**Remote-controlled water cannon for street-watering trucks**

**Who and why**
- City cleaning crews wash roads, barriers and trees, and lay dust. The driver should aim and shape the jet from the cab.
- Product: a covered, electrically aimed water cannon (monitor), fixed on a riser at the truck's nose.
- Volume: 1,200 a year. A middle-priced product; cost matters, but leaks and breakdowns cost customers more.

**Water**
- DN50 supply; 12 bar working, 20 bar rated pressure
- At least 30 m³/h at 12 bar
- Jet reach at least 30 m
- Stepless change from jet to spray, from the cab, within 5 s

**Aiming**
- At least 100° to each side
- From 45° below level to 90° above
- At least 15°/s on both axes
- Holds its aim without power

**Size and mass**
- Body no wider than 450 mm
- No higher than 520 mm above the riser at any aim
- Everything within 350 mm of the riser's axis at any aim
- At most 20 kg, so that one fitter can lift it

**It must fit**
- Riser flange: flat, 140 mm across, 50 mm bore, six M8 bolts on a 115 mm circle, rubber gasket
- Truck lead: four-pole M12 T-coded plug with 24 V DC and the joystick's serial pair
- No more than 100 W in running
- Survives swapped poles and a suppressed load dump

**Environment**
- Rain, road salt, sun, up to 45 °C
- Electrics to IP65
- Jolts of 3 g on rough roads

**Our shop and suppliers**
- We build municipal equipment: machining, sheet metal, welding, painting and assembly in house. Regular suppliers cover foundry work, forgings, plastics, rubber, gears, circuit boards and catalogue components.

## Design

## What water and road do to the cannon

- **Jet.** At 12 bar water leaves at √(2 × 1.2 MPa / 1000 kg/m³) = 49 m/s. 30 m³/h needs 170 mm² of outlet. I take 205 mm², ideally 36 m³/h, and reckon on 35 after losses. Recoil is 9.7 kg/s × 49 m/s = 480 N.
- **Pressure.** 20 bar on a 59 mm seal pulls each turning joint apart with 2 MPa × 2,734 mm² = 5.5 kN.
- **Weight.** I estimate 5.8 kg of barrel with its centre 0.1 m from the tilt axis: 6 N m, or 17 N m at 3 g.

## Getting water through two moving axes

1. **Rigid waterway with two swivels.** A hose bent to only four bores, R200, makes a loop about 460 mm wide, over the 450 mm limit. A pipe split to both sides of the barrel would balance the tilt joint's thrust, but one arm already reaches 165 mm from the centre. With the tilt drive outside a second arm, the body would outgrow its 225 mm half-width. So one stainless pipe curls through the left lobe, and the drive fills the right one.

2. **The jet's line crosses both axes.** A plain outlet 80 mm to one side would twist the pan axis with 480 N × 0.08 m = 38 N m. Here recoil twists neither drive. The tilt axis lies 210 mm above the riser and 64 mm ahead of the pan axis, so that the lowered barrel passes in front of the pan gearbox.

3. **Rolling bearings carry the pressure.** Plain thrust rings at 34.5 mm radius with a friction of 0.15 would take 5.5 kN × 0.15 × 0.0345 m = 28 N m, most of the drive. Each swivel has two 71812 angular contact bearings back to back, acting 49 mm apart. Their spacers are ground to the measured stack, for at most 0.03 mm of end play under the circlip.

4. **Two O-rings and a weep hole.** Water that passes the first ring drips outside before it reaches bearings or gears. The seal lands are 0.4 mm smaller than their bores, so steel does not rub when the bearings rock.

## Holding aim without power

5. **Worm drives, alike on both axes.** A planetary gearmotor would need a brake. A single-start worm of 4.8° lead angle with an efficiency of 0.43 locks itself.
   - Torque: 1.5 N m × 54 × 0.43 = 35 N m rated, 51 N m at the current limit. On the tilt axis, barrel and jolts take 17; the rest is for seal friction, still to be measured.
   - Speed: 160 rpm × 6 / 54 = 17.8°/s.
   - Worm thrust at stall: 51 N m / 40.5 mm = 1.26 kN, taken by one of two 7901 bearings, whichever way it pushes.
   - The bronze rim has a 60 mm bore, so the pan spigot passes through it. The tilt axis uses the same rim on an aluminium body.

6. **Switches, then hard stops.** Normally closed reed switches end the travel at 110° each way and at −50° and 100°; a broken lead also stops the axis. Steel stops follow about 2° later, and the board cuts off a stalled motor.

## One outlet for jet and spray

7. **A sleeve moves, the cone stays.** Moving the cone would set the actuator against 2 MPa × 1,385 mm² = 2.8 kN. A sleeve outside the nozzle needs far less. Back, it frees a 45° sheet; 20 mm forward, it turns the sheet into a jet. The 1.6 mm ring gap never changes, so neither does the flow. Four vanes straighten the water after the bends.

8. **Guides as far apart as the actuator is off-centre.** The actuator pushes 77 mm beside the axis, and the PTFE bands stand 76 mm apart. The sleeve would jam at a friction of 76 / (2 × 77) = 0.49; I count on 0.2 or less.

## Electrics in the wet

9. **Seal each unit, let the cover drain.** The barrel's slot keeps the shell from being tight. Motors, switches and control box are therefore sealed singly, and the shell drains round the neck. M8 plugs differ in pole count by kind. A pedestal and thermal pad lead the heat of the two motor bridges into the cast box. A 10 A fuse, a reverse-polarity transistor and a suppressor that holds a load dump to 43 V guard the board.

10. **Loops, not slip rings.** Pan travel is limited, so 390 mm of lead between two clips is enough; the ends of travel take 220 and 330 mm. A 150 mm rolling loop crosses the tilt axis. Its lead bends to R12, three diameters; its flex life is to be tested.

## How it is made at 1,200 a year

- **Lost wax, stainless 304:** base flange, waterway, elbow, vane insert. Curved passages and flanges come near to shape; seats are machined.
- **Gravity die casting, A356:** two gear housings and the control box, with 2° draft. The gear housings part in the worm's plane. Pressure dies would not pay at this volume.
- **Injection moulding, ASA:** two shell halves and two barrel covers. Edges where the mould halves shut on each other lean 3.5°.
- **Turning and milling:** worms, shaft, wheel bodies, nozzle parts, sleeve, retainer, plates.
- **Laser cutting:** bracket and carrier, then bent; actuator arm and box lid, left flat.
- **Die cutting:** foam gasket.
- **Circuit board supplier:** driver board, four layers.
- **Bought:** bearings, bronze rims, gearmotors, actuator, switches, seals, connectors, screws.

## Order of assembly and service

1. Build the pan housing with its bearings and press it on the base. Add key, hub, rim, circlip and O-rings.
2. Press the motor-side bearing on the worm and screw the worm in past its wheel; fit the other bearing, shims, cap and motor plate.
3. Lower the waterway on and screw it to the housing.
4. Put the retainer on the elbow, then bearings, circlip and O-rings; push the elbow into the socket and screw the retainer down.
5. Build the tilt gearbox on the bench, slide its off-centre tang into the elbow and bolt its bracket to the waterway. Fit the pan motor.
6. Fit carrier, control box and leads.
7. Fit nozzle, union nut, sleeve and actuator. Test for leaks and run all axes.
8. Fit barrel covers, rear shell, supply lead and front shell.

Six screws free the front shell for service. New swivel bearings need newly ground spacers.

## Check against the brief

- **20 bar:** to be tested. Hoop stress in the 5 mm pipe wall is 2 MPa × 25 / 5 = 10 MPa.
- **30 m³/h, 30 m reach:** to be tested; ideal flow is 36 m³/h.
- **Jet to spray in 5 s:** 20 mm at 5 mm/s, 4 s; to be tested under water load.
- **Side travel:** met, 110° each way for 100°.
- **Tilt travel:** met, −50° to 100° for −45° to 90°.
- **15°/s:** met by each axis alone, 17.8°/s, if seal friction keeps the load within 35 N m; both at once under a 100 W cap, with the sleeve moving too, to be tested. At rated load the cap then leaves less than 17.8 × 88 / 100 = 15.7°/s. For 15°/s the board must do with 3.6 W at most.
- **Aim held without power:** met at rest by the worms, whose efficiency of 0.43 is below 0.5; creep under vibration to be tested, and if they creep, the motors need brakes. The actuator's maker must state its holding force.
- **Width:** met, 398 of 450 mm.
- **Height:** met, 462 of 520 mm with the sleeve forward.
- **350 mm radius:** met, 316 mm. The lead's loop needs free space behind the flange.
- **20 kg:** met by estimate, 17 kg.
- **Riser and truck plug:** met by a 140 mm flange, 50 mm bore, six holes for M8 on 115 mm, and a four-pole M12 T-coded connector. Its pins need sockets in the truck's plug; to be asked.
- **100 W:** missed as drawn; a limit on the total isn't in the model yet. Unchecked, all three drives at rated load would take 50 + 50 + 12 = 112 W, and pan and tilt alone 100 W, before the board's own use. The controller must therefore reckon the total from the supply voltage and the bridges' currents, add the board's own use, and slow pan and tilt to hold 100 W. While the sleeve moves, pan, tilt and board must share 100 − 12 = 88 W.
- **Swapped poles, load dump:** to be tested; the bridges bear 50 V.
- **45 °C:** to be tested; I estimate 115 °C in the bridges at 50 °C outside.
- **Road salt, sun:** to be tested; the bare aluminium sleeve and actuator arm must be anodised.
- **IP65:** motors and actuator are rated for it; box and gear cases to be tested.
- **3 g:** to be tested.
- **Cost:** not costed.

Weak spots, of which the first four stay open:
- A stalled tilt drive presses its stop screw with 51 N m / 28.6 mm = 1.8 kN. With preload I estimate 430 MPa against a yield of 450. The running motor's blow comes on top and must be worked out; the screw must become class 80, with a yield of 600.
- At stall the bronze teeth bear an estimated 310 MPa, where bronze takes 300 to 450. The rim's maker must vouch for 310, or the current limit must drop.
- The barrel clears the shell by an estimated 1.7 mm at its hard stop. The shell's tolerance and growth must be taken off, and its slot deepened if too little is left.
- The actuator's conduit bends tighter than three of its diameters; its maker must allow that, or the bow must widen.
- There is no angle sensor, so the driver aims by eye.

design.py (build123d, millimetres) builds the pieces and their assembly, and ends with product, the parts list, where each made piece names the folder of its shop programs. Its other words: bodies: what moves as one, the first standing still; joins: how the copies of a body hold; joints: a tree, each at 0 in the pose drawn; couples: gears, screws, belts and cables; cables: drawn only; order: each copy with the way it comes from, and how far; show: about six seconds of the product at work; stands: false if it is held, hung or bolted down; mounted: what a wall, door or bench holds; in_place: wound, tied or threaded where it sits; carries: the load of its use; yearly: how many are made in a year; spec: the ratings, loads, sizes and flows of such a product; drives: what moves each axis; tools: tool points with their payload. Part 1 of 4:

FILE: design.py
"""Electric water cannon for a watering truck: DN50, 24 V; pan, tilt and jet pattern."""

import functools
import math
from typing import NamedTuple

from build123d import *


# ---------------------------------------------------------------- axes
TILT_Y, TILT_Z = -64, 210
LEAN = 25.5
ELEVATION = 90 - LEAN
PAN_RANGE, RAISED, LOWERED, STROKE = 110, 100, -50, 20

# ---------------------------------------------------------------- inlet flange
FLANGE_D, FLANGE_T, FLANGE_PCD, FLANGE_HOLES, FLANGE_HOLE = 140, 7, 115, 6, 10
COLLAR_D, COLLAR_TOP = 90, 19
BORE, PIPE_D = 50, 60

# ---------------------------------------------------------------- swivels, alike on pan and tilt
SWIVEL_BEARING = SEAT_D, HOUSING_BORE, BEARING_W = 60, 78, 10  # 71812, angular contact, back to back: each pair stands as wide as 49 against the recoil
SPACER_W, SPACER_STOCK = 7, 0.3  # turned so much over on each face, the two spacers of a pair are ground together to their swivel's measured stack, for at most 0.03 of end play under the circlip
BEARING_PAIR = 2 * BEARING_W + SPACER_W
SHOULDER_D, LIP_D, DUST_W = 65, 73, 3
CLIP_GROOVE_D, CLIP_T, CLIP_W, CLIP_LUG, CLIP_GROOVE_W = 57, 2, 5.8, 7.4, 2.15  # DIN 471 for 60
RING_GROOVE_D, RING_T, RING_W, RING_GROOVE_W = 79.8, 1.5, 2.8, 1.6  # snap ring SB 78, which has no lugs to rub on the wheel's hub
SEAL_CORD, SEAL_DEPTH, SEAL_GROOVE_W = 2.5, 2, 3.3
SEAL_BORE, BARRIER_BORE, WEEP_D = 59, 60, 2.5  # what passes the seal drips from the weep hole; the barrier's wider bore lets the seal by that hole uncut
SEAL_START, BARRIER_AT, WEEP_AT, SEAL_STEP, SEAL_AT, SPIGOT_END = 4.5, 10, 14.7, 16, 20, 23.5  # beyond the circlip
PAN_SHOULDER, TILT_SHOULDER = 23, 44
SLIP, TIGHT, SEAL_GAP = 0.08, 0.01, 0.4  # on the diameter; TIGHT is a k5 seat, and SEAL_GAP keeps a seal land off its bore when the bearings rock
END_GAP, END_FLOAT = 1, 0.2  # room at the end of a spigot or tang, and behind a bearing

# ---------------------------------------------------------------- worm drives, alike on pan and tilt
MODULE, TEETH, PRESSURE_ANGLE, FACE_W, BACKLASH = 1.5, 54, 20, 14, 0.15
WORM_PD, WORM_LENGTH, WORM_SHANK = 18, 30, 14
LEAD = math.pi * MODULE
LEAD_ANGLE = math.degrees(math.atan(MODULE / WORM_PD))
WHEEL_PD = MODULE * TEETH
WHEEL_OD, THROAT_R, ROOT_R = 85, WORM_PD / 2 - MODULE, WORM_PD / 2 + 1.25 * MODULE  # the rim wraps round the worm, so that the teeth bear along a line
CENTRES = (WHEEL_PD + WORM_PD) / 2
WORM_BEARING = JOURNAL_D, TUNNEL_BORE, WORM_BEARING_W = 12, 24, 6  # 7901, angular contact, for the worm's thrust of 1260 N at stall
TUNNEL_END, TUNNEL_W, TUNNEL_H, PLUG_H = 34, 32, 38, 5
SHIM_BORE, SHIM_T = 17, 0.5  # DIN 988, picked from 0.3 to 0.7 to take up the worm's end play
WORM_SHOULDER = TUNNEL_END - PLUG_H - SHIM_T - WORM_BEARING_W
WORM_END, SQUARE, SQUARE_L, SQUARE_GAP, OUTPUT_D = 42, 9, 8, 0.5, 16  # ISO 5211 square 9 in the gearmotor's hollow output
CASE_D, WHEEL_ROOM_D, WHEEL_ROOM_FLOOR, CASE_TOP, CAST_DRAFT = 98, 86, -8, TUNNEL_H / 2, 2
PLATE_T, PLATE_TOP, CAP_T, CAP_RECESS = 6, 32, 4, 2
WORM_SEAL_D, WORM_SEAL_SEAT = 18, -0.5
CASE_CORD, CASE_RING, PLUG_RING, LEAD_IN = 1.5, 83, 21, 0.5  # the O-rings that shut the gear cases
CASE_GROOVE, PLUG_GROOVE = (14.5, 16.5, 83.6), (-3.5, -1.5, 21.6)  # from, to, root
PLATE_SCREWS = [(7.5, y) for y in (13.8, -13.8)]
MOTOR_SCREWS = [(x, y) for x in (-12, 12) for y in (-7.5, 26.5)]
HEAD_W, HEAD_L, HEAD_T, MOTOR_D, MOTOR_END, MOTOR_OFFSET = 40, 42, 30, 38, 100, 8
NIPPLE_AT = 17
SWITCH_D, SWITCH_L, MAGNET_D, MAGNET_H = 8, 34, 5, 3
SWITCH_LEAD = 5  # a reed opens so many degrees short of its magnet and stays open to the hard stop; it is set by its thread

# ---------------------------------------------------------------- pan gearbox
WHEEL_Z, PAN_WORM_AT = 70, 25
PAN_CLIP = WHEEL_Z + FACE_W / 2
PAN_HUB = PAN_SHOULDER + BEARING_PAIR - WHEEL_Z
NECK_D, NECK_FOOT = 88, COLLAR_TOP + 1
HUB_D, LOBE_D, LOBE_FOOT, LOBE_HALF = 68, 76, -17, 61
PAN_KEY = PAN_KEY_W, PAN_KEY_H, PAN_KEY_L = 8, 5, 25  # DIN 6885, low form; small for its seat, since the spigot's wall is thin
PAN_KEY_Z, PAN_KEY_SUNK = WHEEL_Z - 6.5, 2.5
SWITCH_Z, SWITCH_PAD, SWITCH_SPREAD, SWITCH_TIP = -13, 51, 17, 37  # the threads keep 1 of wall under the wheel room's floor
PAN_MAGNETS_AT = [side * round(math.degrees(math.atan2(SWITCH_SPREAD, -SWITCH_TIP)) - PAN_RANGE - SWITCH_LEAD) for side in (-1, 1)]
EARS = [(PAN_WORM_AT, 67), (84, 53), (118, 53), (148, 51), (283, 51)]  # angle, radius
EAR_R = 6.5

# ---------------------------------------------------------------- waterway
DECK_Z, DECK_T, DECK_D = WHEEL_Z + CASE_TOP, 8, 94
KINK_Z, KINK_R, BEND_R, RETURN_X = DECK_Z + DECK_T, 32, 33, -95
KINK = math.degrees(math.atan2(-TILT_Y - KINK_R, TILT_Z - KINK_Z) + math.asin(KINK_R / math.hypot(-TILT_Y - KINK_R, TILT_Z - KINK_Z)))  # aims the S-bend at the tilt axis
PILOT_H, PAN_WEEP_AT, TILT_WEEP_AT = 2, 235, -70
SOCKET_D, SEAL_HUB_D, SOCKET_FACE = 94, 68, TILT_SHOULDER - PILOT_H
RETAINER_T, RETAINER_PCD = 6, 86.5
RETAINER_SCREWS_AT = [ELEVATION + 60 * k for k in range(1, 6)]
PAD_X, PAD_T, PAD_BOLTS = 42, 14, (14, 26, 38)

# ---------------------------------------------------------------- tilt gearbox
TILT_WHEEL_X, TILT_WORM_AT = 117, 35
BRACKET_T, BRACKET_R, BRACKET_HOLE = 5, 38, 7
TILT_NECK = PAD_X + BRACKET_T - TILT_WHEEL_X
TILT_BEARING = SHAFT_D, TILT_SEAT_D, TILT_BEARING_W = 25, 47, 12  # 6005
INNER_BEARING, OUTER_BEARING, SHAFT_COLLAR_D = -53, 11, 31
NECK_BORE, NECK_PILOT_D, NECK_PILOT_H, NECK_SCREW_R = 42, 50, 3, 31
TILT_KEY = TILT_KEY_W, TILT_KEY_H, TILT_KEY_L = 8, 7, 28  # DIN 6885
TILT_HUB_D, TILT_HUB, TILT_FLANGE_D = 40, -21, 78
RIM_KEY_L, RIM_TIGHT = 12, 0.06
TILT_KEY_SUNK, DRIVE_TANG_T, DRIVE_TANG_L, TANG_OFFSET = 4, 12, 10, 1.5  # off centre, the tang enters one way only
SHAFT_PILOT_D, SHAFT_PILOT_H = SHAFT_D + 0.1, 4  # the trunnion centres the shaft, so that the bracket's screws feel the torque only as a side force
LID_T, LID_RIM_T, LID_PCD, LID_BOSS_D, LID_EAR_R, MAGNET_R = 9, 4, 92, 84, 4, 34
LID_SCREWS_AT = (30, 90, 150, 200, 270, 330)  # one is off the pitch, so that the lid and its switches fit one way only
TILT_MAGNET_AT = 180

# ---------------------------------------------------------------- elbow and nozzle, heights along the barrel
BALL_D, BARREL_D, TRUNNION_D, TRUNNION_END = 66, 62, 40, 62
DOG_AT, DOG_W, DOG_R, DOG_X = 55, 14, 34, (30, 40)  # the dog stands this far below the barrel
STOP_ROOM = 25  # from the dog at the end of its range to the stop screw
NECK_FLOOR, NECK_THREAD, NECK_RAMP, NECK_END = 81, 83.5, 92, 97
JOINT_D, JOINT_MOUTH_D, JOINT_PLAY, JOINT_GAP = 54, 55.2, 0.1, 0.5  # the gap keeps the nozzle's flange off the neck, so that the nut clamps the vane ring
DOWEL_D, DOWEL_L, DOWEL_Z, NOTCH_PLAY = 4, 8, 95, 0.05  # the dowel clocks the nozzle
NUT_THREAD, NUT_PITCH, NUT_D, NUT_FLATS, NUT_BORE, NUT_FOOT, NUT_TOP = 64, 1.5, 72, 68, 55, 84, 106  # M64 x 1.5, 80 N m
NOZZLE_FLANGE_D, NOZZLE_FLANGE_T = 61.5, 4
CORD, CORD_GROOVE_W, CORD_RING, CORD_ROOT, NECK_SEAL, WIPERS = 2, 2.7, 50, 50.6, 87.3, (133, 209.3)  # the nozzle's O-rings
BAND_W, BAND_ROOT, BANDS = 6, 51, (139, 215)  # the sleeve runs on two PTFE bands, as far apart as the actuator is off the axis
SLEEVE_PLAY, BAND_PLAY, PILOT_PLAY = 0.5, 0.05, 0.04  # on the diameter
VANES, VANE_T, VANE_L, VANE_R, VANE_RING_T, VANE_PILOT_D, VANE_PILOT_H, VANE_HUB_D = 4, 2, 20, 24.3, 3, 46, 3, 18
NOZZLE_FOOT = NECK_FLOOR + VANE_RING_T
VANE_TOP = NOZZLE_FOOT + VANE_PILOT_H
NOZZLE_D, NOZZLE_BORE, MOUTH, MOUTH_FLARE = 54, 42, 220, 4
RING_GAP, CONE_D, CONE_TOP = 1.6, 48, 224
STEM_D, STEM_PILOT_D, STEM_PILOT_L, STEM_THREAD = 16, 12, 6, 10
CONE_FOOT = 205
TIP_D, TIP_STEP, TIP_END_D, TIP_END = 23, 243, 11, 249
SLEEVE_D, SLEEVE_FOOT, SLEEVE_END, SLEEVE_FLARE, SLEEVE_FLAT = 75, 109, 227, 8, 37
GUIDE_Z, GUIDE_D, GUIDE_SUNK, GUIDE_HEAD_D, GUIDE_HEAD_H = 182, 6, 2.5, 10, 8
GUIDE_THREAD, GUIDE_PITCH, OVERRUN = 8, 1, 1  # the slots run on past both ends of the stroke, so that the actuator's end switches act first
ROD_Y, ROD_D = 77, 8
ROD_PIN_Z, CASE_PIN_Z, PIN_D, LUG_T, FORK_W, EYE_R = 10, 172, 6, 10, 16, 7
ACTUATOR_D, ACTUATOR_FOOT, ACTUATOR_TOP, BRACKET_FOOT_T, BRACKET_SCREWS = 32, 56, 158, 14, (143, 156)

# ---------------------------------------------------------------- barrel cover, heights along the barrel
COVER_WALL, COVER_END = 2.5, 228
SHUT_OFF = 3.5  # the lean of the cover's and the shell's edges at which cavity and core shut on each other
COVER = [(39.5, 50), (42.5, 208), (44.5, 212), (46, COVER_END)]  # radius, height
COVER_FOOT = [(-60, 77), (14, 75, 60), (98, 37, 3), (125, 52)]
HOOD, HOOD_HALF, HOOD_EDGE, HOOD_BLEND = [(0, 15), (108, 15), (111, 191, 14), (0, 194)], 26, 9, 4
STRIP_TOP, STRIP_W, COVER_SCREWS, COVER_SEAT, COVER_RECESS_D = 48, 15, (139, 205), 43, 12.4
HOOD_SCREWS = [(99, 112), (98, 172)]
CONDUIT_D, CONDUIT_X, CONDUIT_NOTCH = 10, 11, (23, 57)  # the conduit leaves the back of the hood by a notch so wide and high
TIE_Z, TIE_W, TIE_T = 76, 3.6, 1.2  # the cable tie that holds its end to the actuator

# ---------------------------------------------------------------- shell; outlines run upward as (across, height, radius)
WALL, SHELL_TOP, SHELL_BOTTOM, LAP_GAP, LAP = 3, 265, 32, 0.3, 1.5
OUTLINE = [(0, SHELL_BOTTOM, 0), (85, SHELL_BOTTOM, 34), (197, 184, 48), (186, SHELL_TOP, 36), (0, SHELL_TOP, 0)]
FRONT = [(100, SHELL_BOTTOM, 0), (-59, SHELL_BOTTOM, 8), (-61, 130, 30), (-119, 188, 44), (-119, SHELL_TOP, 55), (100, SHELL_TOP, 0)]
REAR = [(-100, SHELL_BOTTOM, 0), (72, SHELL_BOTTOM, 16), (72, SHELL_TOP, 76), (-100, SHELL_TOP, 0)]
SEAM = [(18, 0, 0), (-10, 170, 40), (-54, 206, 40), (-58, 300, 0)]
FRONT_DRAFT, REAR_DRAFT, TOP_DRAFT, CREASE = 8, [(31, 0, 0), (31, 155, 100), (19, 205, 100), (19, 300, 0)], 2, 16
SLOT_W, SLOT_END, SLOT_R, NOTCH_D = 73, 144, 32, 96
REAR_SLOT_END, REAR_SLOT_FLARE = 204, 14  # leave room for the conduit beside and under the raised hood
RECESS_D, BOSS_D = 13, 18
BOSS_ROOT_R, OUTLET_HOLE = WALL / 2, 26.5  # the fillet under the rear half's deep bosses, and its hole for the supply plug
SHELL_HOLE = 6.4  # takes up the stack of castings and brackets, and the shell's growth in the sun
TOP_SCREWS = [(-167, 247, -91), (167, 247, -91)]  # x, z, and y of the head's seat
FRONT_SCREWS = [(-105, TILT_Z, -114), (56, TILT_Z, -114), (-95, 98, -55), (29, WHEEL_Z + 1, -55)]
TOP_JOINT = -56.5  # where the top screws' bosses meet, within the lap of the two halves
ROOF_FROM = TOP_JOINT + 5  # where the front half's roof begins to lean inside
GATE_X, GATE_W, GATE_T, GATE_ROOM = 60, 14, 1.2, 1  # on the rims' underside; a pocket in the rear half's lap clears the front half's vestige
RIBS_X, RIB_CREST = ((-150, -130, 85, 168), (-92, 92)), (-109, 65)  # in the front and the rear half

# ---------------------------------------------------------------- carrier and control box
CARRIER_T, CARRIER_Y, WING_X, WING_Z, FOOT_X, FOOT_END = 2, 38, -78, (88, 108), (-36, 18), 61
REAR_SCREWS = [(x, z, CARRIER_Y + WALL) for z in (110, 206) for x in (-64, 64)]
BOX_L, BOX_W, BOX_H, BOX_WALL, BOX_R, BOX_Z = 100, 84, 27, 3, 5, 151
BOX_SCREWS = [(x * (BOX_L / 2 - BOX_R), y * (BOX_W / 2 - BOX_R)) for x in (-1, 1) for y in (-1, 1)]
BOARD_L, BOARD_W, BOARD_T, BOARD_SEAT = 78, 66, 1.6, 8
BOARD_SCREWS = [(x, y) for x in (-34.5, 34.5) for y in (-28.5, 28.5)]
PORT_H, PORT_PITCH, PORT_THREAD, PLUG_THREAD, PORT_MOUTH, PORT_BACK, PLUG_END = 16, 16, 10, 8, 8, 6, 36  # M8 connectors to IEC 61076-2-104
PORTS = [(end, (k - 1.5) * PORT_PITCH) for end, k in ((-1, 0), (-1, 1), (1, 3), (1, 0), (1, 1), (-1, 2), (-1, 3))]  # end of the box, place across it: pan motor, tilt motor, actuator, four switches
HEADER_X, BRIDGE_X, HEADER_TOP = 25, 14, 10  # on the board, in line with their ports
SINK_AT, SINK_W, SINK_L, SINK_PAD_T, SINK_GAP = (-BRIDGE_X, -PORT_PITCH), 14, 28, 1.5, 1.2  # the pedestal under the two large bridges, and its thermal pad
GASKET_T, GASKET_FITTED, COLLAR_R = 3, 2, 3.3  # the lid is screwed down on four collars, which stop the squeeze at a third
BOX_LID_T, LID_LAP, SOCKET_HOLE, SOCKET_AT = 2, 1.5, 16, (14, 8)

# ---------------------------------------------------------------- leads and their clips
MOTOR_LEAD_D, JET_LEAD_D, SWITCH_LEAD_D, LOOP_D, CONNECTOR_D, CONNECTOR_L = 5, 4, 2.5, 7, 15, 45
P_CLIP_T, P_CLIP_REACH, P_CLIP_W = 1, 5, {4: 9, 5: 12}  # DIN 3016; the band's width goes by the screw
CONDUIT_CLIP_Y, CONDUIT_CLIP_TURN, CLIP_POST = 61, 205, (4.3, 8, 10)  # on the elbow's lug; the post's bore, outside and height
LOOP_SLANT, LOOP_RUN, OUTLET_H, OUTLET_L = 45, 110, 24, 32  # the pan's lead runs so far down the shell's back, from its angled plug to its clip
CONNECTOR_AT, CONNECTOR_SCREW_R = 30, 53  # between two of the flange's bolts

PITCHES = {3: 0.5, 4: 0.7, 5: 0.8, 6: 1, 8: 1.25, 10: 1.5}
X, Y, Z = Vector(1, 0, 0), Vector(0, 1, 0), Vector(0, 0, 1)
UP = (Align.CENTER, Align.CENTER, Align.MIN)
DOWN = (Align.CENTER, Align.CENTER, Align.MAX)


# ================================================================ drawing aids
def tan(degrees):
    return math.tan(math.radians(degrees))


def polar(radius, degrees, z=0):
    return Vector(radius * math.cos(math.radians(degrees)), radius * math.sin(math.radians(degrees)), z)


def facing(at, way):
    """The place of a screw or fitting whose own +Z looks along way."""
    return Plane(Vector(at), z_dir=Vector(way)).location


def rounded(corners):
    """A sketch through corners (u, v) or (u, v, radius)."""
    with BuildSketch() as sketch:
        Polygon(*[corner[:2] for corner in corners], align=None)
        for u, v, radius in (corner for corner in corners if len(corner) > 2 and corner[2]):
            fillet(sketch.vertices().sort_by_distance((u, v, 0))[0], radius)
    return sketch.sketch


def chamfered(points):
    """A closed contour in which each (r, z, chamfer) has become the chamfer's two ends."""
    contour = []
    for before, point, after in zip(points[-1:] + points, points, points[1:] + points[:1]):
        ways = [(Vector(*other[:2]) - Vector(*point[:2])).normalized() * point[2] for other in (before, after)] if len(point) > 2 else [Vector()]
        contour += [(point[0] + way.X, point[1] + way.Y) for way in ways]
    return contour


def half_section(points, grooves=()):
    """The section of a round piece about Z, less its grooves (from, to, root diameter)."""
    with BuildSketch(Plane.XZ) as sketch:
        Polygon(*chamfered(points), align=None)
        for start, end, root in grooves:
            with Locations((root / 2, start)):
                Rectangle(5, end - start, align=Align.MIN, mode=Mode.SUBTRACT)
    return sketch.sketch


def ring_section(inside, outside, height, edge=0.3):
    return [(inside / 2, 0, edge), (outside / 2, 0, edge), (outside / 2, height, edge), (inside / 2, height, edge)]


def spindle(at, way, steps):
    """A round boss, recess or pin along way, from its (radius, distance) corners."""
    section = Wire.make_polygon([(r, 0, z) for r, z in [(0, steps[0][1]), *steps, (0, steps[-1][1])]])
    return Solid.revolve(Face(section), 360, Axis.Z).moved(facing(at, way))


class Drilling(NamedTuple):
    """A hole from at, along a direction. With thread it is tapped that deep; sink is a countersink's diameter."""

    at: Vector
    along: Vector
    d: float
    depth: float
    thread: float = 0
    fine: float = 0
    sink: float = 0
    point: float = 140

    @property
    def pitch(self):
        return self.fine or PITCHES[self.d]

    @property
    def drill(self):
        return round(self.d - self.pitch + 0.01, 1) if self.thread else self.d


def drilled(holes):
    """What the drills, taps and countersinks take away."""
    cuts = []
    for hole in holes:
        r, core = hole.d / 2, hole.drill / 2
        mouth = [(hole.sink / 2, -0.5), (hole.sink / 2, 0), (r, hole.sink / 2 - r)] if hole.sink else [(r, -0.5)]
        thread = [(r, hole.thread), (core, hole.thread)] if 0 < hole.thread < hole.depth else []
        end = (core if thread else r, hole.depth)
        section = Wire.make_polygon([(u, 0, v) for u, v in [(0, -0.5), *mouth, *thread, end, (0, hole.depth + core / tan(hole.point / 2))]])
        cuts.append(Solid.revolve(Face(section), 360, Axis.Z).moved(facing(hole.at, hole.along)))
    return cuts


def carried(place, holes):
    """The same holes, in the frame that place lies in."""
    frame = Plane(place)
    return [hole._replace(at=frame.from_local_coords(hole.at), along=frame.from_local_coords(hole.along) - frame.origin) for hole in holes]


# ================================================================ frames
BARREL = Location((0, TILT_Y, TILT_Z), (LEAN, 0, 0))
TILT_SWIVEL = Plane((0, TILT_Y, TILT_Z), x_dir=-Y, z_dir=-X)  # z runs from the elbow into the socket; angles are elevations
TILT_AXIS = Axis(TILT_SWIVEL.origin, X)
PAN_GEARBOX = Location((0, 0, WHEEL_Z), (0, 0, PAN_WORM_AT))  # z is the wheel's axis, the worm lies toward +x
TILT_GEARBOX = Plane((TILT_WHEEL_X, TILT_Y, TILT_Z), x_dir=Vector(0, tan(TILT_WORM_AT), -1), z_dir=X).location
WORM_ENDS = [Location((CENTRES, 0, 0), (turn, 0, 0)) for turn in (90, -90)]
DRIVES = PAN_DRIVE, TILT_DRIVE = PAN_GEARBOX * WORM_ENDS[0], TILT_GEARBOX * WORM_ENDS[1]  # z runs along the worm to its motor
KINK_WAY = Vector(0, -tan(KINK), 1).normalized()
BEND_PLANE = Plane(Z * KINK_Z + (Z + KINK_WAY) * KINK_R * tan(KINK / 2), x_dir=X, z_dir=X.cross(KINK_WAY))
BEND_RISE = (TILT_SWIVEL.origin - BEND_PLANE.origin).length
CONTROL_BOX = Plane((0, CARRIER_Y, BOX_Z), x_dir=-X, z_dir=Y)
SUPPLY_OUTLET = CONTROL_BOX.location * Location((*SOCKET_AT, BOX_H + GASKET_FITTED + BOX_LID_T), (0, 0, 180 + LOOP_SLANT))  # x runs along the pan's lead
LOOP_CLIP = SUPPLY_OUTLET * Location((LOOP_RUN, LOOP_D + P_CLIP_REACH, REAR[1][0] + WALL + LAP_GAP - SUPPLY_OUTLET.position.Y), (0, 0, -90))


def in_gearbox(elevation):
    """The angle in the tilt gearbox's frame of a direction at that elevation."""
    return 270 - TILT_WORM_AT - elevation


# ================================================================ base and swivels
def spigot(shoulder, clip):
    """A swivel spigot from its shoulder to its end: bearing seat, circlip land, barrier land and seal land."""
    seat, slip, barrier, land = (SEAT_D + TIGHT) / 2, (SEAT_D - SLIP) / 2, (BARRIER_BORE - SEAL_GAP) / 2, (SEAL_BORE - SEAL_GAP) / 2
    step = shoulder + BEARING_PAIR
    return [(SHOULDER_D / 2, shoulder, 0.8), (seat, shoulder), (seat, step), (slip, step + 0.5), (slip, clip + SEAL_START - 1), (barrier, clip + SEAL_START), (barrier, clip + WEEP_AT - 1), (land, clip + WEEP_AT), (land, clip + SPIGOT_END, 0.8), (BORE / 2, clip + SPIGOT_END, 0.5)]


def spigot_grooves(clip):
    rings = [(clip + at - SEAL_GROOVE_W / 2, clip + at + SEAL_GROOVE_W / 2, bore - 2 * SEAL_DEPTH) for at, bore in ((BARRIER_AT, BARRIER_BORE), (SEAL_AT, SEAL_BORE))]
    return [(clip + CLIP_T - CLIP_GROOVE_W, clip + CLIP_T, CLIP_GROOVE_D), *rings]


def seal_bores(clip):
    """The socket over a spigot's O-rings, from its mouth to the pipe; each bore has its lead-in."""
    mouth, step, floor = clip + SEAL_START + END_GAP, clip + SEAL_STEP, clip + SPIGOT_END + END_GAP
    ramp = (BARRIER_BORE - SEAL_BORE) / 2 / tan(30)
    return [(BARRIER_BORE / 2 + 1, mouth), (BARRIER_BORE / 2, mouth + 1.7), (BARRIER_BORE / 2, step), (SEAL_BORE / 2, step + ramp), (SEAL_BORE / 2, floor), (BORE / 2 - 1, floor)]


BASE = [(BORE / 2, 0, 0.5), (FLANGE_D / 2, 0, 0.5), (FLANGE_D / 2, FLANGE_T, 0.8), (COLLAR_D / 2, FLANGE_T, 1), (COLLAR_D / 2, COLLAR_TOP, 0.8), (SHOULDER_D / 2, COLLAR_TOP), *spigot(PAN_SHOULDER, PAN_CLIP)]
BASE_HOLES = [Drilling(polar(FLANGE_PCD / 2, 360 * k / FLANGE_HOLES, FLANGE_T), -Z, FLANGE_HOLE, FLANGE_T) for k in range(FLANGE_HOLES)]
BASE_HOLES.append(Drilling(polar(CONNECTOR_SCREW_R, CONNECTOR_AT, FLANGE_T), -Z, 5, FLANGE_T, thread=FLANGE_T))


def make_base_flange():
    with BuildPart() as base:
        revolve(half_section(BASE, spigot_grooves(PAN_CLIP)))
        add(drilled(BASE_HOLES), mode=Mode.SUBTRACT)
        with BuildSketch(Plane.YZ.offset(SEAT_D / 2 - PAN_KEY_SUNK)):
            with Locations((0, PAN_KEY_Z)):
                SlotOverall(PAN_KEY_L, PAN_KEY_W, rotation=90)
        extrude(amount=PAN_KEY_H, mode=Mode.SUBTRACT)
    return base.part


INNER_SPACER = ring_section(SEAT_D + 0.1, SHOULDER_D, SPACER_W)
OUTER_SPACER = ring_section(LIP_D, HOUSING_BORE - 0.1, SPACER_W)


def make_inner_spacer():
    with BuildPart() as spacer:
        revolve(half_section(INNER_SPACER))
    return spacer.part


def make_outer_spacer():
    with BuildPart() as spacer:
        revolve(half_section(OUTER_SPACER))
    return spacer.part


RETAINER = [(LIP_D / 2, 0, 0.3), (SOCKET_D / 2, 0, 0.3), (SOCKET_D / 2, RETAINER_T), ((HOUSING_BORE - 0.1) / 2, RETAINER_T), ((HOUSING_BORE - 0.1) / 2, RETAINER_T + PILOT_H, 0.3), (LIP_D / 2, RETAINER_T + PILOT_H, 0.3)]
RETAINER_HOLES = [Drilling(polar(RETAINER_PCD / 2, at), Z, 4.5, RETAINER_T) for at in RETAINER_SCREWS_AT]


def make_bearing_retainer():
    with BuildPart() as retainer:
        revolve(half_section(RETAINER))
        add(drilled(RETAINER_HOLES), mode=Mode.SUBTRACT)
    return retainer.part


# ================================================================ worm drives
def from_wheel(radius, z):
    """How far from the wheel's axis a circle round the worm lies, at height z."""
    return CENTRES - math.sqrt(radius**2 - z**2)


def worm_rack(z):
    """The worm's section at height z is the rack that this level of the wheel rolls on: its shift in mm, and its pressure angle."""
    shift = from_wheel(WORM_PD / 2, z) - WHEEL_PD / 2
    return shift, math.degrees(math.atan(tan(PRESSURE_ANGLE) * (1 - 2 * shift / WORM_PD)))


def tooth_gap(z):
    """The section of the gap that follows the tooth on +X."""
    shift, angle = worm_rack(z)
    pitch_r, root_r, out_r = WHEEL_PD / 2, from_wheel(ROOT_R, z), WHEEL_OD / 2 + 0.3
    base_r, middle = pitch_r * math.cos(math.radians(angle)), 180 / TEETH + math.degrees(z * tan(LEAD_ANGLE) / pitch_r)

    def involute(r):
        return math.sqrt((r / base_r) ** 2 - 1) - math.acos(base_r / r)

    def flank(r, side):
        return polar(r, middle + side * math.degrees((LEAD / 2 + BACKLASH - 2 * shift * tan(angle)) / WHEEL_PD + involute(r) - involute(pitch_r)), z)

    falling, rising = ([flank(r, side) for r in (root_r, (root_r + out_r) / 2, out_r)] for side in (-1, 1))
    return Wire([Edge.make_three_point_arc(*falling), Edge.make_line(falling[2], rising[2]), Edge.make_three_point_arc(*rising[::-1]), Edge.make_line(rising[0], falling[0])])


RIM_KEYWAY_TO = SEAT_D / 2 - PAN_KEY_SUNK + PAN_KEY_H + 0.2


def make_wheel_rim():
    """A bought, throated worm wheel, right-handed, with a tooth on +X in its middle plane."""
    gap = Solid.make_loft([tooth_gap((FACE_W / 2 + 0.2) * k / 4) for k in range(-4, 5)])
    with BuildPart() as rim:
        with BuildSketch(Plane.XZ):
            Polygon(*chamfered([(SEAT_D / 2, -FACE_W / 2, 0.5), (WHEEL_OD / 2, -FACE_W / 2), (WHEEL_OD / 2, FACE_W / 2), (SEAT_D / 2, FACE_W / 2, 0.5)]), align=None)
            with Locations((CENTRES, 0)):
                Circle(THROAT_R, mode=Mode.SUBTRACT)
        revolve()
        Box(RIM_KEYWAY_TO, PAN_KEY_W, FACE_W, align=(Align.MIN, Align.CENTER, Align.CENTER), mode=Mode.SUBTRACT)
        with PolarLocations(0, TEETH):
            add(gap, mode=Mode.SUBTRACT)
    return rim.part


PAN_WHEEL = [(SEAT_D / 2, PAN_HUB, 0.3), (HUB_D / 2, PAN_HUB, 1.2), (HUB_D / 2, LOBE_FOOT), (LOBE_D / 2, LOBE_FOOT), (LOBE_D / 2, -FACE_W / 2, 0.3), (SEAT_D / 2, -FACE_W / 2, 0.3)]
PAN_MAGNET_HOLES = [Drilling(polar(LOBE_D / 2, at, SWITCH_Z), polar(-1, at), MAGNET_D + 0.1, MAGNET_H + 0.1, point=180) for at in PAN_MAGNETS_AT]
LOBE_CUTTER_R = 4


def lobe_gap():
    """The arc of the pan wheel's hub in which the stop screw travels; the lobe that is left carries the magnets."""
    start = LOBE_HALF + math.degrees(LOBE_CUTTER_R / (HUB_D / 2 + LOBE_CUTTER_R))
    with BuildSketch(Plane.XY.offset(LOBE_FOOT)) as gap:
        SlotArc(Edge.make_circle(HUB_D / 2 + LOBE_CUTTER_R, start_angle=start, end_angle=360 - start), 2 * LOBE_CUTTER_R)
    return gap.sketch, start


def make_pan_wheel():
    """The wheel's hub and stop lobe; it lies under the rim, on the same key."""
    with BuildPart() as wheel:
        revolve(half_section(PAN_WHEEL))
        extrude(lobe_gap()[0], -FACE_W / 2 - LOBE_FOOT, dir=Z, mode=Mode.SUBTRACT)
        Box(RIM_KEYWAY_TO, PAN_KEY_W, 60, align=(Align.MIN, Align.CENTER, Align.CENTER), mode=Mode.SUBTRACT)
        add(drilled(PAN_MAGNET_HOLES), mode=Mode.SUBTRACT)
    return wheel.part


RIM_SEAT_R, TILT_FLANGE_TOP = (SEAT_D + RIM_TIGHT) / 2, FACE_W / 2 + MAGNET_H
TILT_WHEEL = [(SHAFT_D / 2, TILT_HUB, 0.5), (TILT_HUB_D / 2, TILT_HUB, 0.5), (TILT_HUB_D / 2, -FACE_W / 2), (RIM_SEAT_R, -FACE_W / 2, 0.5), (RIM_SEAT_R, FACE_W / 2), (TILT_FLANGE_D / 2, FACE_W / 2, 0.3), (TILT_FLANGE_D / 2, TILT_FLANGE_TOP, 0.3), (SHAFT_COLLAR_D / 2, TILT_FLANGE_TOP), (SHAFT_COLLAR_D / 2, OUTER_BEARING, 0.3), (SHAFT_D / 2, OUTER_BEARING, 0.5)]
TILT_MAGNET_HOLE = Drilling(polar(MAGNET_R, TILT_MAGNET_AT, TILT_FLANGE_TOP), -Z, MAGNET_D + 0.1, MAGNET_H, point=180)
TILT_KEYWAY_TO = SHAFT_D / 2 - TILT_KEY_SUNK + TILT_KEY_H + 0.3


def make_tilt_wheel():
    """The wheel's body; the rim is keyed and pressed on against its flange, which carries the magnet."""
    with BuildPart() as wheel:
        revolve(half_section(TILT_WHEEL))
        Box(TILT_KEYWAY_TO, TILT_KEY_W, 60, align=(Align.MIN, Align.CENTER, Align.CENTER), mode=Mode.SUBTRACT)
        with BuildSketch(Plane.YZ.offset(SEAT_D / 2 - PAN_KEY_SUNK)):
            SlotOverall(RIM_KEY_L, PAN_KEY_W, rotation=90)
        extrude(amount=PAN_KEY_H, mode=Mode.SUBTRACT)
        add(drilled([TILT_MAGNET_HOLE]), mode=Mode.SUBTRACT)
    return wheel.part


WORM_ROOT_R, WORM_TIP_R = WORM_PD / 2 - 1.2 * MODULE, WORM_PD / 2 + MODULE
SQUARE_PLAY = 0.08
WORM_GROOVE_TIP = LEAD / 2 - 2 * (WORM_PD / 2 - WORM_ROOT_R) * tan(PRESSURE_ANGLE)


def worm_section(journal):
    half = [(journal / 2, WORM_SHOULDER), (WORM_SHANK / 2, WORM_SHOULDER), (WORM_SHANK / 2, WORM_LENGTH / 2 + 2), (WORM_TIP_R, WORM_LENGTH / 2)]
    return [(0, PLUG_H - TUNNEL_END), (journal / 2, PLUG_H - TUNNEL_END, 0.5), *[(r, -z) for r, z in half], *half[::-1], (journal / 2, WORM_END, 0.5), (0, WORM_END)]


def make_worm():
    """Single start, right hand; the groove crosses +X in the middle."""
    reach = WORM_TIP_R + 0.3
    flank = WORM_GROOVE_TIP / 2 + (reach - WORM_ROOT_R) * tan(PRESSURE_ANGLE)
    groove = Face(Wire.make_polygon([(WORM_ROOT_R, 0, -WORM_GROOVE_TIP / 2), (reach, 0, -flank), (reach, 0, flank), (WORM_ROOT_R, 0, WORM_GROOVE_TIP / 2)]))
    turn = Solid.sweep(groove, Wire([Edge.make_helix(LEAD, LEAD, WORM_PD / 2)]), is_frenet=True)
    with BuildPart() as worm:
        revolve(half_section(worm_section(JOURNAL_D + TIGHT)).rotate(Axis.Z, 45))
        for k in range(-4, 4):
            add(turn.moved(Pos(0, 0, k * LEAD)), mode=Mode.SUBTRACT)
        with BuildSketch(Plane.XY.offset(WORM_END)):
            Circle(JOURNAL_D)
            Rectangle(SQUARE - SQUARE_PLAY, SQUARE - SQUARE_PLAY, mode=Mode.SUBTRACT)
        extrude(amount=-SQUARE_L, mode=Mode.SUBTRACT)
    return worm.part


def plate_holes(thickness):
    return [Drilling(Vector(x, y, thickness), -Z, 4.5, thickness, sink=9) for x, y in PLATE_SCREWS]


def plate_outline(top):
    return rounded([(x * TUNNEL_W / 2, y, 3) for x, y in ((-1, -TUNNEL_H / 2), (1, -TUNNEL_H / 2), (1, top), (-1, top))])


MOTOR_PLATE_HOLES = [*plate_holes(PLATE_T), *[Drilling(Vector(x, y, PLATE_T), -Z, 4, PLATE_T, thread=PLATE_T) for x, y in MOTOR_SCREWS]]
PLATE_PILOT_D, PLATE_CLEAR_D = TUNNEL_BORE - 0.1, OUTPUT_D + 1
PLUG = [(0, -PLUG_H), (PLATE_PILOT_D / 2, -PLUG_H, 0.3), (PLATE_PILOT_D / 2, 0), (0, 0)]


def make_motor_plate():
    with BuildPart() as plate:
        extrude(plate_outline(PLATE_TOP), PLATE_T, dir=Z)
        revolve(half_section(PLUG, [PLUG_GROOVE]))
        Hole(PLATE_CLEAR_D / 2)
        revolve(room([(WORM_SEAL_D / 2 + 0.3, -PLUG_H), (WORM_SEAL_D / 2, 0.3 - PLUG_H), (WORM_SEAL_D / 2, WORM_SEAL_SEAT)]), mode=Mode.SUBTRACT)
        add(drilled(MOTOR_PLATE_HOLES), mode=Mode.SUBTRACT)
    return plate.part


def make_worm_cap():
    with BuildPart() as cap:
        extrude(plate_outline(TUNNEL_H / 2), CAP_T, dir=Z)
        revolve(half_section(PLUG, [PLUG_GROOVE]))
        revolve(room([(WORM_SEAL_D / 2, -PLUG_H), (WORM_SEAL_D / 2, CAP_RECESS - PLUG_H)]), mode=Mode.SUBTRACT)
        add(drilled(plate_holes(CAP_T)), mode=Mode.SUBTRACT)
    return cap.part


# ---- what the two gear housings share; they are gravity die castings, parted in the worm's plane
TUNNEL_SCREWS = [[Drilling(Plane(end).from_local_coords((x, y, TUNNEL_END)), -Plane(end).z_dir, 4, 12, thread=9.5) for x, y in PLATE_SCREWS] for end in WORM_ENDS]
NIPPLE_HOLE = Drilling(Vector(CENTRES + TUNNEL_W / 2, NIPPLE_AT, 0), -X, 6, 6, thread=6)
END_FACE_FROM = CENTRES - TUNNEL_W / 2 - 1


def drafted(outline, up, down):
    """Both halves of a boss or block that lies across the parting."""
    return [Solid.extrude_taper(face if way > 0 else -face, Z * way * height, CAST_DRAFT) for face in outline.faces() for face in [face if face.normal_at().Z > 0 else -face] for way, height in ((1, up), (-1, down)) if height]


def gear_case(below, stock):
    """The round case and the worm's tunnel, solid; below is the outside under the wheel."""
    top, end = CASE_TOP + stock, TUNNEL_END + 1.5
    tunnel = rounded([(20, -end), (CENTRES + TUNNEL_W / 2, -end, 3), (CENTRES + TUNNEL_W / 2, end, 3), (20, end)])
    with BuildPart() as case:
        revolve(half_section([(0, below[0][1]), *below, (CASE_D / 2, 0), (CASE_D / 2 - top * tan(CAST_DRAFT), top), (0, top)]))
        add(drafted(tunnel, top, TUNNEL_H / 2))
    return case.part


def tunnel_cuts():
    """The worm's bore, its faced ends and their screws."""
    with BuildPart() as ends:
        for end in WORM_ENDS:
            with Locations(end * Pos(END_FACE_FROM - CENTRES, 0, TUNNEL_END)):
                Box(50, 60, 30, align=(Align.MIN, Align.CENTER, Align.MIN))
    mouth = [(TUNNEL_BORE / 2, TUNNEL_END - LEAD_IN / tan(30)), (TUNNEL_BORE / 2 + LEAD_IN + tan(30), TUNNEL_END + 1)]
    with BuildPart() as bore:
        revolve(room([*[(r, -z) for r, z in mouth[::-1]], *mouth]))
    return [*ends.solids(), bore.part.moved(WORM_ENDS[0]), *drilled([*TUNNEL_SCREWS[0], *TUNNEL_SCREWS[1], NIPPLE_HOLE])]


def room(steps):
    """The section of a stepped bore from its (radius, height) corners."""
    return half_section([(0, steps[0][1]), *steps, (0, steps[-1][1])])


WHEEL_ROOM = [(WHEEL_ROOM_D / 2, WHEEL_ROOM_FLOOR), (WHEEL_ROOM_D / 2, CASE_TOP - 2 * LEAD_IN), (WHEEL_ROOM_D / 2 + LEAD_IN, CASE_TOP)]
PAN_FOOT, PAN_SEAT_FLOOR = NECK_FOOT - WHEEL_Z, PAN_SHOULDER - WHEEL_Z
LIP_CONE = [(LIP_D / 2 + 0.7, PAN_FOOT), (LIP_D / 2 - 3.3, PAN_FOOT + 4)]  # cast, as the dust seal's lead-in
PAN_ROOM = [(LIP_D / 2, PAN_FOOT), (LIP_D / 2, PAN_SEAT_FLOOR), (HOUSING_BORE / 2, PAN_SEAT_FLOOR), (HOUSING_BORE / 2, PAN_HUB), (RING_GROOVE_D / 2, PAN_HUB), (RING_GROOVE_D / 2, PAN_HUB + RING_GROOVE_W), (HOUSING_BORE / 2, PAN_HUB + RING_GROOVE_W), (HOUSING_BORE / 2, WHEEL_ROOM_FLOOR - 0.3), (HOUSING_BORE / 2 + 0.3, WHEEL_ROOM_FLOOR), *WHEEL_ROOM]
EAR_HOLES = [Drilling(polar(r, at, CASE_TOP), -Z, 6, 16, thread=14) for at, r in EARS]
STOP_HOLE = Drilling(Vector(-SWITCH_PAD, 0, SWITCH_Z), X, 8, 13, thread=13)
PAN_SWITCH_HOLES = [Drilling(Vector(-SWITCH_PAD, y, SWITCH_Z), X, SWITCH_D, 19, thread=19, fine=1) for y in (-SWITCH_SPREAD, SWITCH_SPREAD)]
PAN_SHELL_HOLE = Drilling(Vector(FRONT_SCREWS[3][0], FRONT_SCREWS[3][2] + WALL, FRONT_SCREWS[3][1] - WHEEL_Z), Y, 5, 11, thread=8.5)
PAD_HALF, PAD_DEPTH = SWITCH_SPREAD + 9, 9 - SWITCH_Z


def ear(at, radius):
    with BuildSketch() as lug:
        SlotCenterPoint(polar((radius + HUB_D / 2) / 2, at), polar(radius, at), 2 * EAR_R)
    return lug.sketch


def pan_housing_casting(stock=0):
    x, y, _ = PAN_SHELL_HOLE.at
    pad = -SWITCH_PAD - 2
    with BuildPart() as housing:
        add(gear_case([(NECK_D / 2 - 0.5, PAN_FOOT), (NECK_D / 2 + 0.1, PAN_FOOT + 17), (CASE_D / 2 - 0.5, -14)], stock).rotate(Axis.Z, PAN_WORM_AT))
        for at, radius in EARS:
            add(drafted(ear(at, radius), CASE_TOP + stock, 0))
        add(drafted(rounded([(pad, -PAD_HALF, 3), (-30, -PAD_HALF), (-30, PAD_HALF), (pad, PAD_HALF, 3)]), 4, PAD_DEPTH))
        add(drafted(rounded([(x - 7, y, 2), (x + 7, y, 2), (x + 7, -30), (x - 7, -30)]), 8, 6))
        revolve(room(LIP_CONE), mode=Mode.SUBTRACT)
    return housing.part


def make_pan_housing():
    with BuildPart() as housing:
        add(pan_housing_casting())
        revolve(room(PAN_ROOM), mode=Mode.SUBTRACT)
        add([cut.rotate(Axis.Z, PAN_WORM_AT) for cut in tunnel_cuts()], mode=Mode.SUBTRACT)
        with Locations((-SWITCH_PAD, 0, 0)):
            Box(5, 60, 60, align=(Align.MAX, Align.CENTER, Align.CENTER), mode=Mode.SUBTRACT)
        add(drilled([*EAR_HOLES, STOP_HOLE, *PAN_SWITCH_HOLES, PAN_SHELL_HOLE]), mode=Mode.SUBTRACT)
    return housing.part


STOPS_AT = [RAISED - DOG_AT + STOP_ROOM, LOWERED - DOG_AT - STOP_ROOM]  # elevations of the two stop screws
NECK_SCREWS_AT = [*STOPS_AT, sum(STOPS_AT) / 2 + 180, sum(STOPS_AT) / 2]  # the last lies under the dog and is countersunk
NECK_SCREW_SIZES = (6, 6, 6, 5)
NECK_HOLES = [Drilling(polar(NECK_SCREW_R, in_gearbox(at), TILT_NECK), Z, d, 2.5 * d, thread=2 * d) for at, d in zip(NECK_SCREWS_AT, NECK_SCREW_SIZES)]
LID_SCREW_HOLES = [Drilling(polar(LID_PCD / 2, at, CASE_TOP), -Z, 3, 8.5, thread=7) for at in LID_SCREWS_AT]  # they end above the seats of the worm's bearings
TILT_NECK_D, NECK_RIB_R, CASE_FLOOR = 58, 5.5, WHEEL_ROOM_FLOOR - 5
TILT_ROOM = [(NECK_BORE / 2, TILT_NECK - NECK_PILOT_H), (NECK_BORE / 2, INNER_BEARING), (TILT_SEAT_D / 2, INNER_BEARING), (TILT_SEAT_D / 2, INNER_BEARING + TILT_BEARING_W + 1), (TILT_SEAT_D / 2 + 0.4, INNER_BEARING + TILT_BEARING_W + 1), (TILT_SEAT_D / 2 + 0.4, WHEEL_ROOM_FLOOR), *WHEEL_ROOM]


def tilt_housing_casting(stock=0):
    foot = TILT_NECK - NECK_PILOT_H - stock
    rise = (CASE_FLOOR - foot) * tan(CAST_DRAFT)
    with BuildPart() as housing:
        add(gear_case([(TILT_NECK_D / 2, foot), (TILT_NECK_D / 2 + rise, CASE_FLOOR), (CASE_D / 2 + CASE_FLOOR * tan(CAST_DRAFT), CASE_FLOOR)], stock))
        with Locations([(hole.at.X, hole.at.Y, foot) for hole in NECK_HOLES]):
            Cone(NECK_RIB_R, NECK_RIB_R + rise, CASE_FLOOR + 1 - foot, align=UP)
        with Locations([(hole.at.X, hole.at.Y, 0) for hole in LID_SCREW_HOLES if hole.at.X < END_FACE_FROM]):
            Cone(LID_EAR_R, LID_EAR_R - (CASE_TOP + stock) * tan(CAST_DRAFT), CASE_TOP + stock, align=UP)
    return housing.part


def make_tilt_housing():
    with BuildPart() as housing:
        add(tilt_housing_casting())
        revolve(room(TILT_ROOM), mode=Mode.SUBTRACT)
        revolve(half_section([((NECK_PILOT_D - 0.2) / 2, TILT_NECK - 5), (45, TILT_NECK - 5), (45, TILT_NECK), ((NECK_PILOT_D - 0.2) / 2, TILT_NECK)]), mode=Mode.SUBTRACT)
        add(tunnel_cuts(), mode=Mode.SUBTRACT)
        add(drilled([*NECK_HOLES, *LID_SCREW_HOLES]), mode=Mode.SUBTRACT)
    return housing.part


LID_FOOT, LID_SEAT_TOP, LID_TOP = OUTER_BEARING + 1, OUTER_BEARING + TILT_BEARING_W + END_FLOAT, CASE_TOP + LID_T
LID_PILOT_D, LID_D = WHEEL_ROOM_D - 0.1, LID_PCD + 8
LID = [(TILT_SEAT_D / 2, LID_FOOT, 0.5), (LID_PILOT_D / 2, LID_FOOT, 0.5), (LID_PILOT_D / 2, CASE_TOP), (LID_D / 2, CASE_TOP), (LID_D / 2, CASE_TOP + LID_RIM_T, 0.5), (LID_BOSS_D / 2, CASE_TOP + LID_RIM_T), (LID_BOSS_D / 2, LID_TOP, 0.5), (0, LID_TOP), (0, LID_SEAT_TOP + 1.5), (NECK_BORE / 2, LID_SEAT_TOP + 1.5), (NECK_BORE / 2, LID_SEAT_TOP), (TILT_SEAT_D / 2, LID_SEAT_TOP)]
LID_HOLES = [Drilling(hole.at + Z * LID_RIM_T, -Z, 3.4, LID_RIM_T) for hole in LID_SCREW_HOLES]
TILT_SWITCH_HOLES = [Drilling(polar(MAGNET_R, in_gearbox(at) + TILT_MAGNET_AT, LID_TOP), -Z, SWITCH_D, LID_TOP - LID_FOOT, thread=LID_TOP - LID_FOOT, fine=1) for at in (RAISED + SWITCH_LEAD, LOWERED - SWITCH_LEAD)]


def make_gearbox_lid():
    with BuildPart() as lid:
        revolve(half_section(LID, [CASE_GROOVE]))
        add(drilled([*LID_HOLES, *TILT_SWITCH_HOLES]), mode=Mode.SUBTRACT)
    return lid.part


TANG_ROOT = TRUNNION_END - SHAFT_PILOT_H + END_GAP - TILT_WHEEL_X
TANG_END = TANG_ROOT - DRIVE_TANG_L
SHAFT_SEAT_R = (SHAFT_D + TIGHT) / 2
TILT_SHAFT = [(0, TANG_END), (SHAFT_SEAT_R, TANG_END, 0.8), (SHAFT_SEAT_R, INNER_BEARING + TILT_BEARING_W), (SHAFT_COLLAR_D / 2, INNER_BEARING + TILT_BEARING_W, 0.5), (SHAFT_COLLAR_D / 2, TILT_HUB, 0.5), (SHAFT_SEAT_R, TILT_HUB), (SHAFT_SEAT_R, LID_SEAT_TOP, 0.8), (0, LID_SEAT_TOP)]
TILT_KEY_Z = (OUTER_BEARING + TILT_HUB) / 2

def make_tilt_shaft():
    with BuildPart() as shaft:
        revolve(half_section(TILT_SHAFT))
        with Locations([(0, TANG_OFFSET + side * (DRIVE_TANG_T + 10) / 2, TANG_ROOT) for side in (-1, 1)]):
            Box(30, 10, 15, align=DOWN, mode=Mode.SUBTRACT)
        with BuildSketch(Plane.YZ.offset(SHAFT_D / 2 - TILT_KEY_SUNK)):
            with Locations((0, TILT_KEY_Z)):
                SlotOverall(TILT_KEY_L, TILT_KEY_W, rotation=90)
        extrude(amount=TILT_KEY_H, mode=Mode.SUBTRACT)
    return shaft.part


# ================================================================ waterway, drawn in place
def s_bend(diameter):
    """The pipe from the pan socket to the tilt socket: a kink forward, a bend out into the lobe, and the return."""
    def at(x, y):
        return BEND_PLANE.from_local_coords((x, y))

    path = Wire([
        Edge.make_tangent_arc(Z * KINK_Z, Z, at(0, 0)),
        Edge.make_tangent_arc(at(0, 0), KINK_WAY, at(-BEND_R, BEND_R)),
        Edge.make_line(at(-BEND_R, BEND_R), at(RETURN_X, BEND_R)),
        Edge.make_tangent_arc(at(RETURN_X, BEND_R), -X, at(RETURN_X, BEND_RISE)),
    ])
    return Solid.sweep(Face(Wire.make_circle(diameter / 2, Plane.XY.offset(KINK_Z))), path)


DECK_PILOT_D, DECK_PILOT_FOOT = WHEEL_ROOM_D - 0.1, PAN_CLIP + SEAL_START + END_GAP
PAN_SOCKET_FLOOR = PAN_CLIP + SPIGOT_END + END_GAP
TILT_CLIP = TILT_SHOULDER + BEARING_PAIR
TILT_SEAL_START, TILT_SOCKET_FLOOR = TILT_CLIP + SEAL_START + END_GAP, TILT_CLIP + SPIGOT_END + END_GAP
TILT_SOCKET = [(HOUSING_BORE / 2 + 0.3, SOCKET_FACE), (HOUSING_BORE / 2, SOCKET_FACE + 0.5), (HOUSING_BORE / 2, TILT_CLIP), (LIP_D / 2, TILT_CLIP), (LIP_D / 2, TILT_SEAL_START), *seal_bores(TILT_CLIP)]
DECK_GROOVE = (WHEEL_Z + CASE_GROOVE[0], WHEEL_Z + CASE_GROOVE[1], CASE_GROOVE[2])
WEEP_HOLES = [hole for place, clip, d, at in ((Location(), PAN_CLIP, DECK_D, PAN_WEEP_AT), (TILT_SWIVEL.location, TILT_CLIP, SEAL_HUB_D, TILT_WEEP_AT)) for hole in carried(place, [Drilling(polar(d / 2, at, clip + WEEP_AT), polar(-1, at), WEEP_D, (d - SEAL_BORE) / 2)])]
DECK_HOLES = [Drilling(polar(r, at, DECK_Z), Z, 6.6, DECK_T) for at, r in EARS]
SOCKET_HOLES = carried(TILT_SWIVEL.location, [Drilling(polar(RETAINER_PCD / 2, at, SOCKET_FACE), Z, 4, 12, thread=9.5) for at in RETAINER_SCREWS_AT])
PAD_HOLES = [Drilling(BEND_PLANE.from_local_coords((PAD_X, up)), -X, 6, 14, thread=11.5) for up in PAD_BOLTS]
WATERWAY_SHELL_HOLE = Drilling(Vector(FRONT_SCREWS[0][0], FRONT_SCREWS[0][2] + WALL, TILT_Z), Y, 5, 11, thread=8.5)


def waterway_casting(stock=0):
    """The outside; stock lies on the faces that are machined."""
    with BuildPart() as body:
        add(s_bend(PIPE_D))
        with BuildSketch(Plane.XY.offset(DECK_Z - stock)):
            Circle(DECK_D / 2)
            add([ear(at, radius) for at, radius in EARS])
        extrude(amount=DECK_T + stock)
        revolve(room([(DECK_PILOT_D / 2 + stock, DECK_PILOT_FOOT - stock, 0.5), (DECK_PILOT_D / 2 + stock, DECK_Z + 1), (SEAL_HUB_D / 2, DECK_Z + 1), (SEAL_HUB_D / 2, PAN_SOCKET_FLOOR + 1.5), (PIPE_D / 2 - 4, PAN_SOCKET_FLOOR + 7)]))
        revolve(TILT_SWIVEL * room([(SOCKET_D / 2, SOCKET_FACE - stock), (SOCKET_D / 2, TILT_SEAL_START + 1), (SEAL_HUB_D / 2, TILT_SEAL_START + 7), (SEAL_HUB_D / 2, TILT_SOCKET_FLOOR + 1.5), (PIPE_D / 2 - 4, TILT_SOCKET_FLOOR + 8)]), TILT_AXIS)
        with BuildSketch(BEND_PLANE):
            add(rounded([(20, PAD_BOLTS[0] - 8), (PAD_X + stock, PAD_BOLTS[0] - 8), (PAD_X + stock, PAD_BOLTS[-1] + 8), (0, PAD_BOLTS[-1] + 8)]))
        extrude(amount=PAD_T / 2, both=True)
        with Locations(facing(WATERWAY_SHELL_HOLE.at, Y)):
            Cylinder(RECESS_D / 2, 21, align=UP)
    return body.part


def make_waterway():
    with BuildPart() as waterway:
        add(waterway_casting())
        add(s_bend(BORE), mode=Mode.SUBTRACT)
        revolve(room(seal_bores(PAN_CLIP)), mode=Mode.SUBTRACT)
        add(groove_rings([DECK_GROOVE]), mode=Mode.SUBTRACT)
        revolve(TILT_SWIVEL * room(TILT_SOCKET), TILT_AXIS, mode=Mode.SUBTRACT)
        add(drilled([*DECK_HOLES, *SOCKET_HOLES, *PAD_HOLES, *WEEP_HOLES, WATERWAY_SHELL_HOLE]), mode=Mode.SUBTRACT)
    return waterway.part


# ================================================================ sheet metal, drawn in place
def elevated(radius, elevation):
    """y and z of a point about the tilt axis."""
    way = polar(radius, elevation)
    return TILT_Y - way.X, TILT_Z + way.Y


TAB_Y, TAB_HALF, TAB_END = FRONT_SCREWS[1][2] + WALL, 9, 67
BRACKET_BOLTS = [(hole.at.Y, hole.at.Z) for hole in PAD_HOLES]
BRACKET_HOLES = [Drilling(Vector(PAD_X, *elevated(NECK_SCREW_R, at)), X, round(1.1 * d, 1), BRACKET_T, sink=11.2 * (at == NECK_SCREWS_AT[-1])) for at, d in zip(NECK_SCREWS_AT, NECK_SCREW_SIZES)]
TAB_HOLE = Drilling(Vector(FRONT_SCREWS[1][0], TAB_Y, TILT_Z), Y, 5, BRACKET_T, thread=BRACKET_T)


def tilt_bracket_web(tab_to):
    """The flat of the bracket in y and z, with the tab running forward to tab_to."""
    def along(up, across):
        point = BEND_PLANE.from_local_coords((0, up, across))
        return point.Y, point.Z

    foot = PAD_BOLTS[0] - 10
    with BuildSketch() as web:
        add(rounded([(*along(foot, 13), 6), (*along(foot, -13), 6), along(BEND_RISE, -27), along(BEND_RISE, 27)]))
        with Locations((TILT_Y, TILT_Z)):
            Circle(BRACKET_R)
            Rectangle(TILT_Y - tab_to, 2 * TAB_HALF, align=(Align.MAX, Align.CENTER))
            Circle(NECK_PILOT_D / 2, mode=Mode.SUBTRACT)
        split(bisect_by=Plane.YZ.offset(tab_to))
        with Locations(BRACKET_BOLTS):
            Circle(BRACKET_HOLE / 2, mode=Mode.SUBTRACT)
    return web.sketch


def make_tilt_bracket():
    t, back = BRACKET_T, TAB_Y + 2 * BRACKET_T
    with BuildPart() as bracket:
        extrude(Plane.YZ.offset(PAD_X) * tilt_bracket_web(back), t, dir=X)
        tab = rounded([(PAD_X, back + 0.5), (PAD_X, TAB_Y, 2 * t), (TAB_END, TAB_Y), (TAB_END, TAB_Y + t), (PAD_X + t, TAB_Y + t, t), (PAD_X + t, back + 0.5)])
        extrude(Plane.XY.offset(TILT_Z) * tab, TAB_HALF, both=True)
        add(drilled([*BRACKET_HOLES, TAB_HOLE]), mode=Mode.SUBTRACT)
    return bracket.part


CLINCH_HOLE = {4: 5.4, 5: 6.4}
CARRIER_FOOT_Z = KINK_Z + 2 * CARRIER_T
WING_TAB_Y, WING_TAB_END = FRONT_SCREWS[2][2] + WALL, FRONT_SCREWS[2][0] - 9
BOX_NUTS = [(-x, BOX_Z + y) for x, y in BOX_SCREWS]
FOOT_BOLTS = [polar(r, at) for at, r in EARS[1:3]]
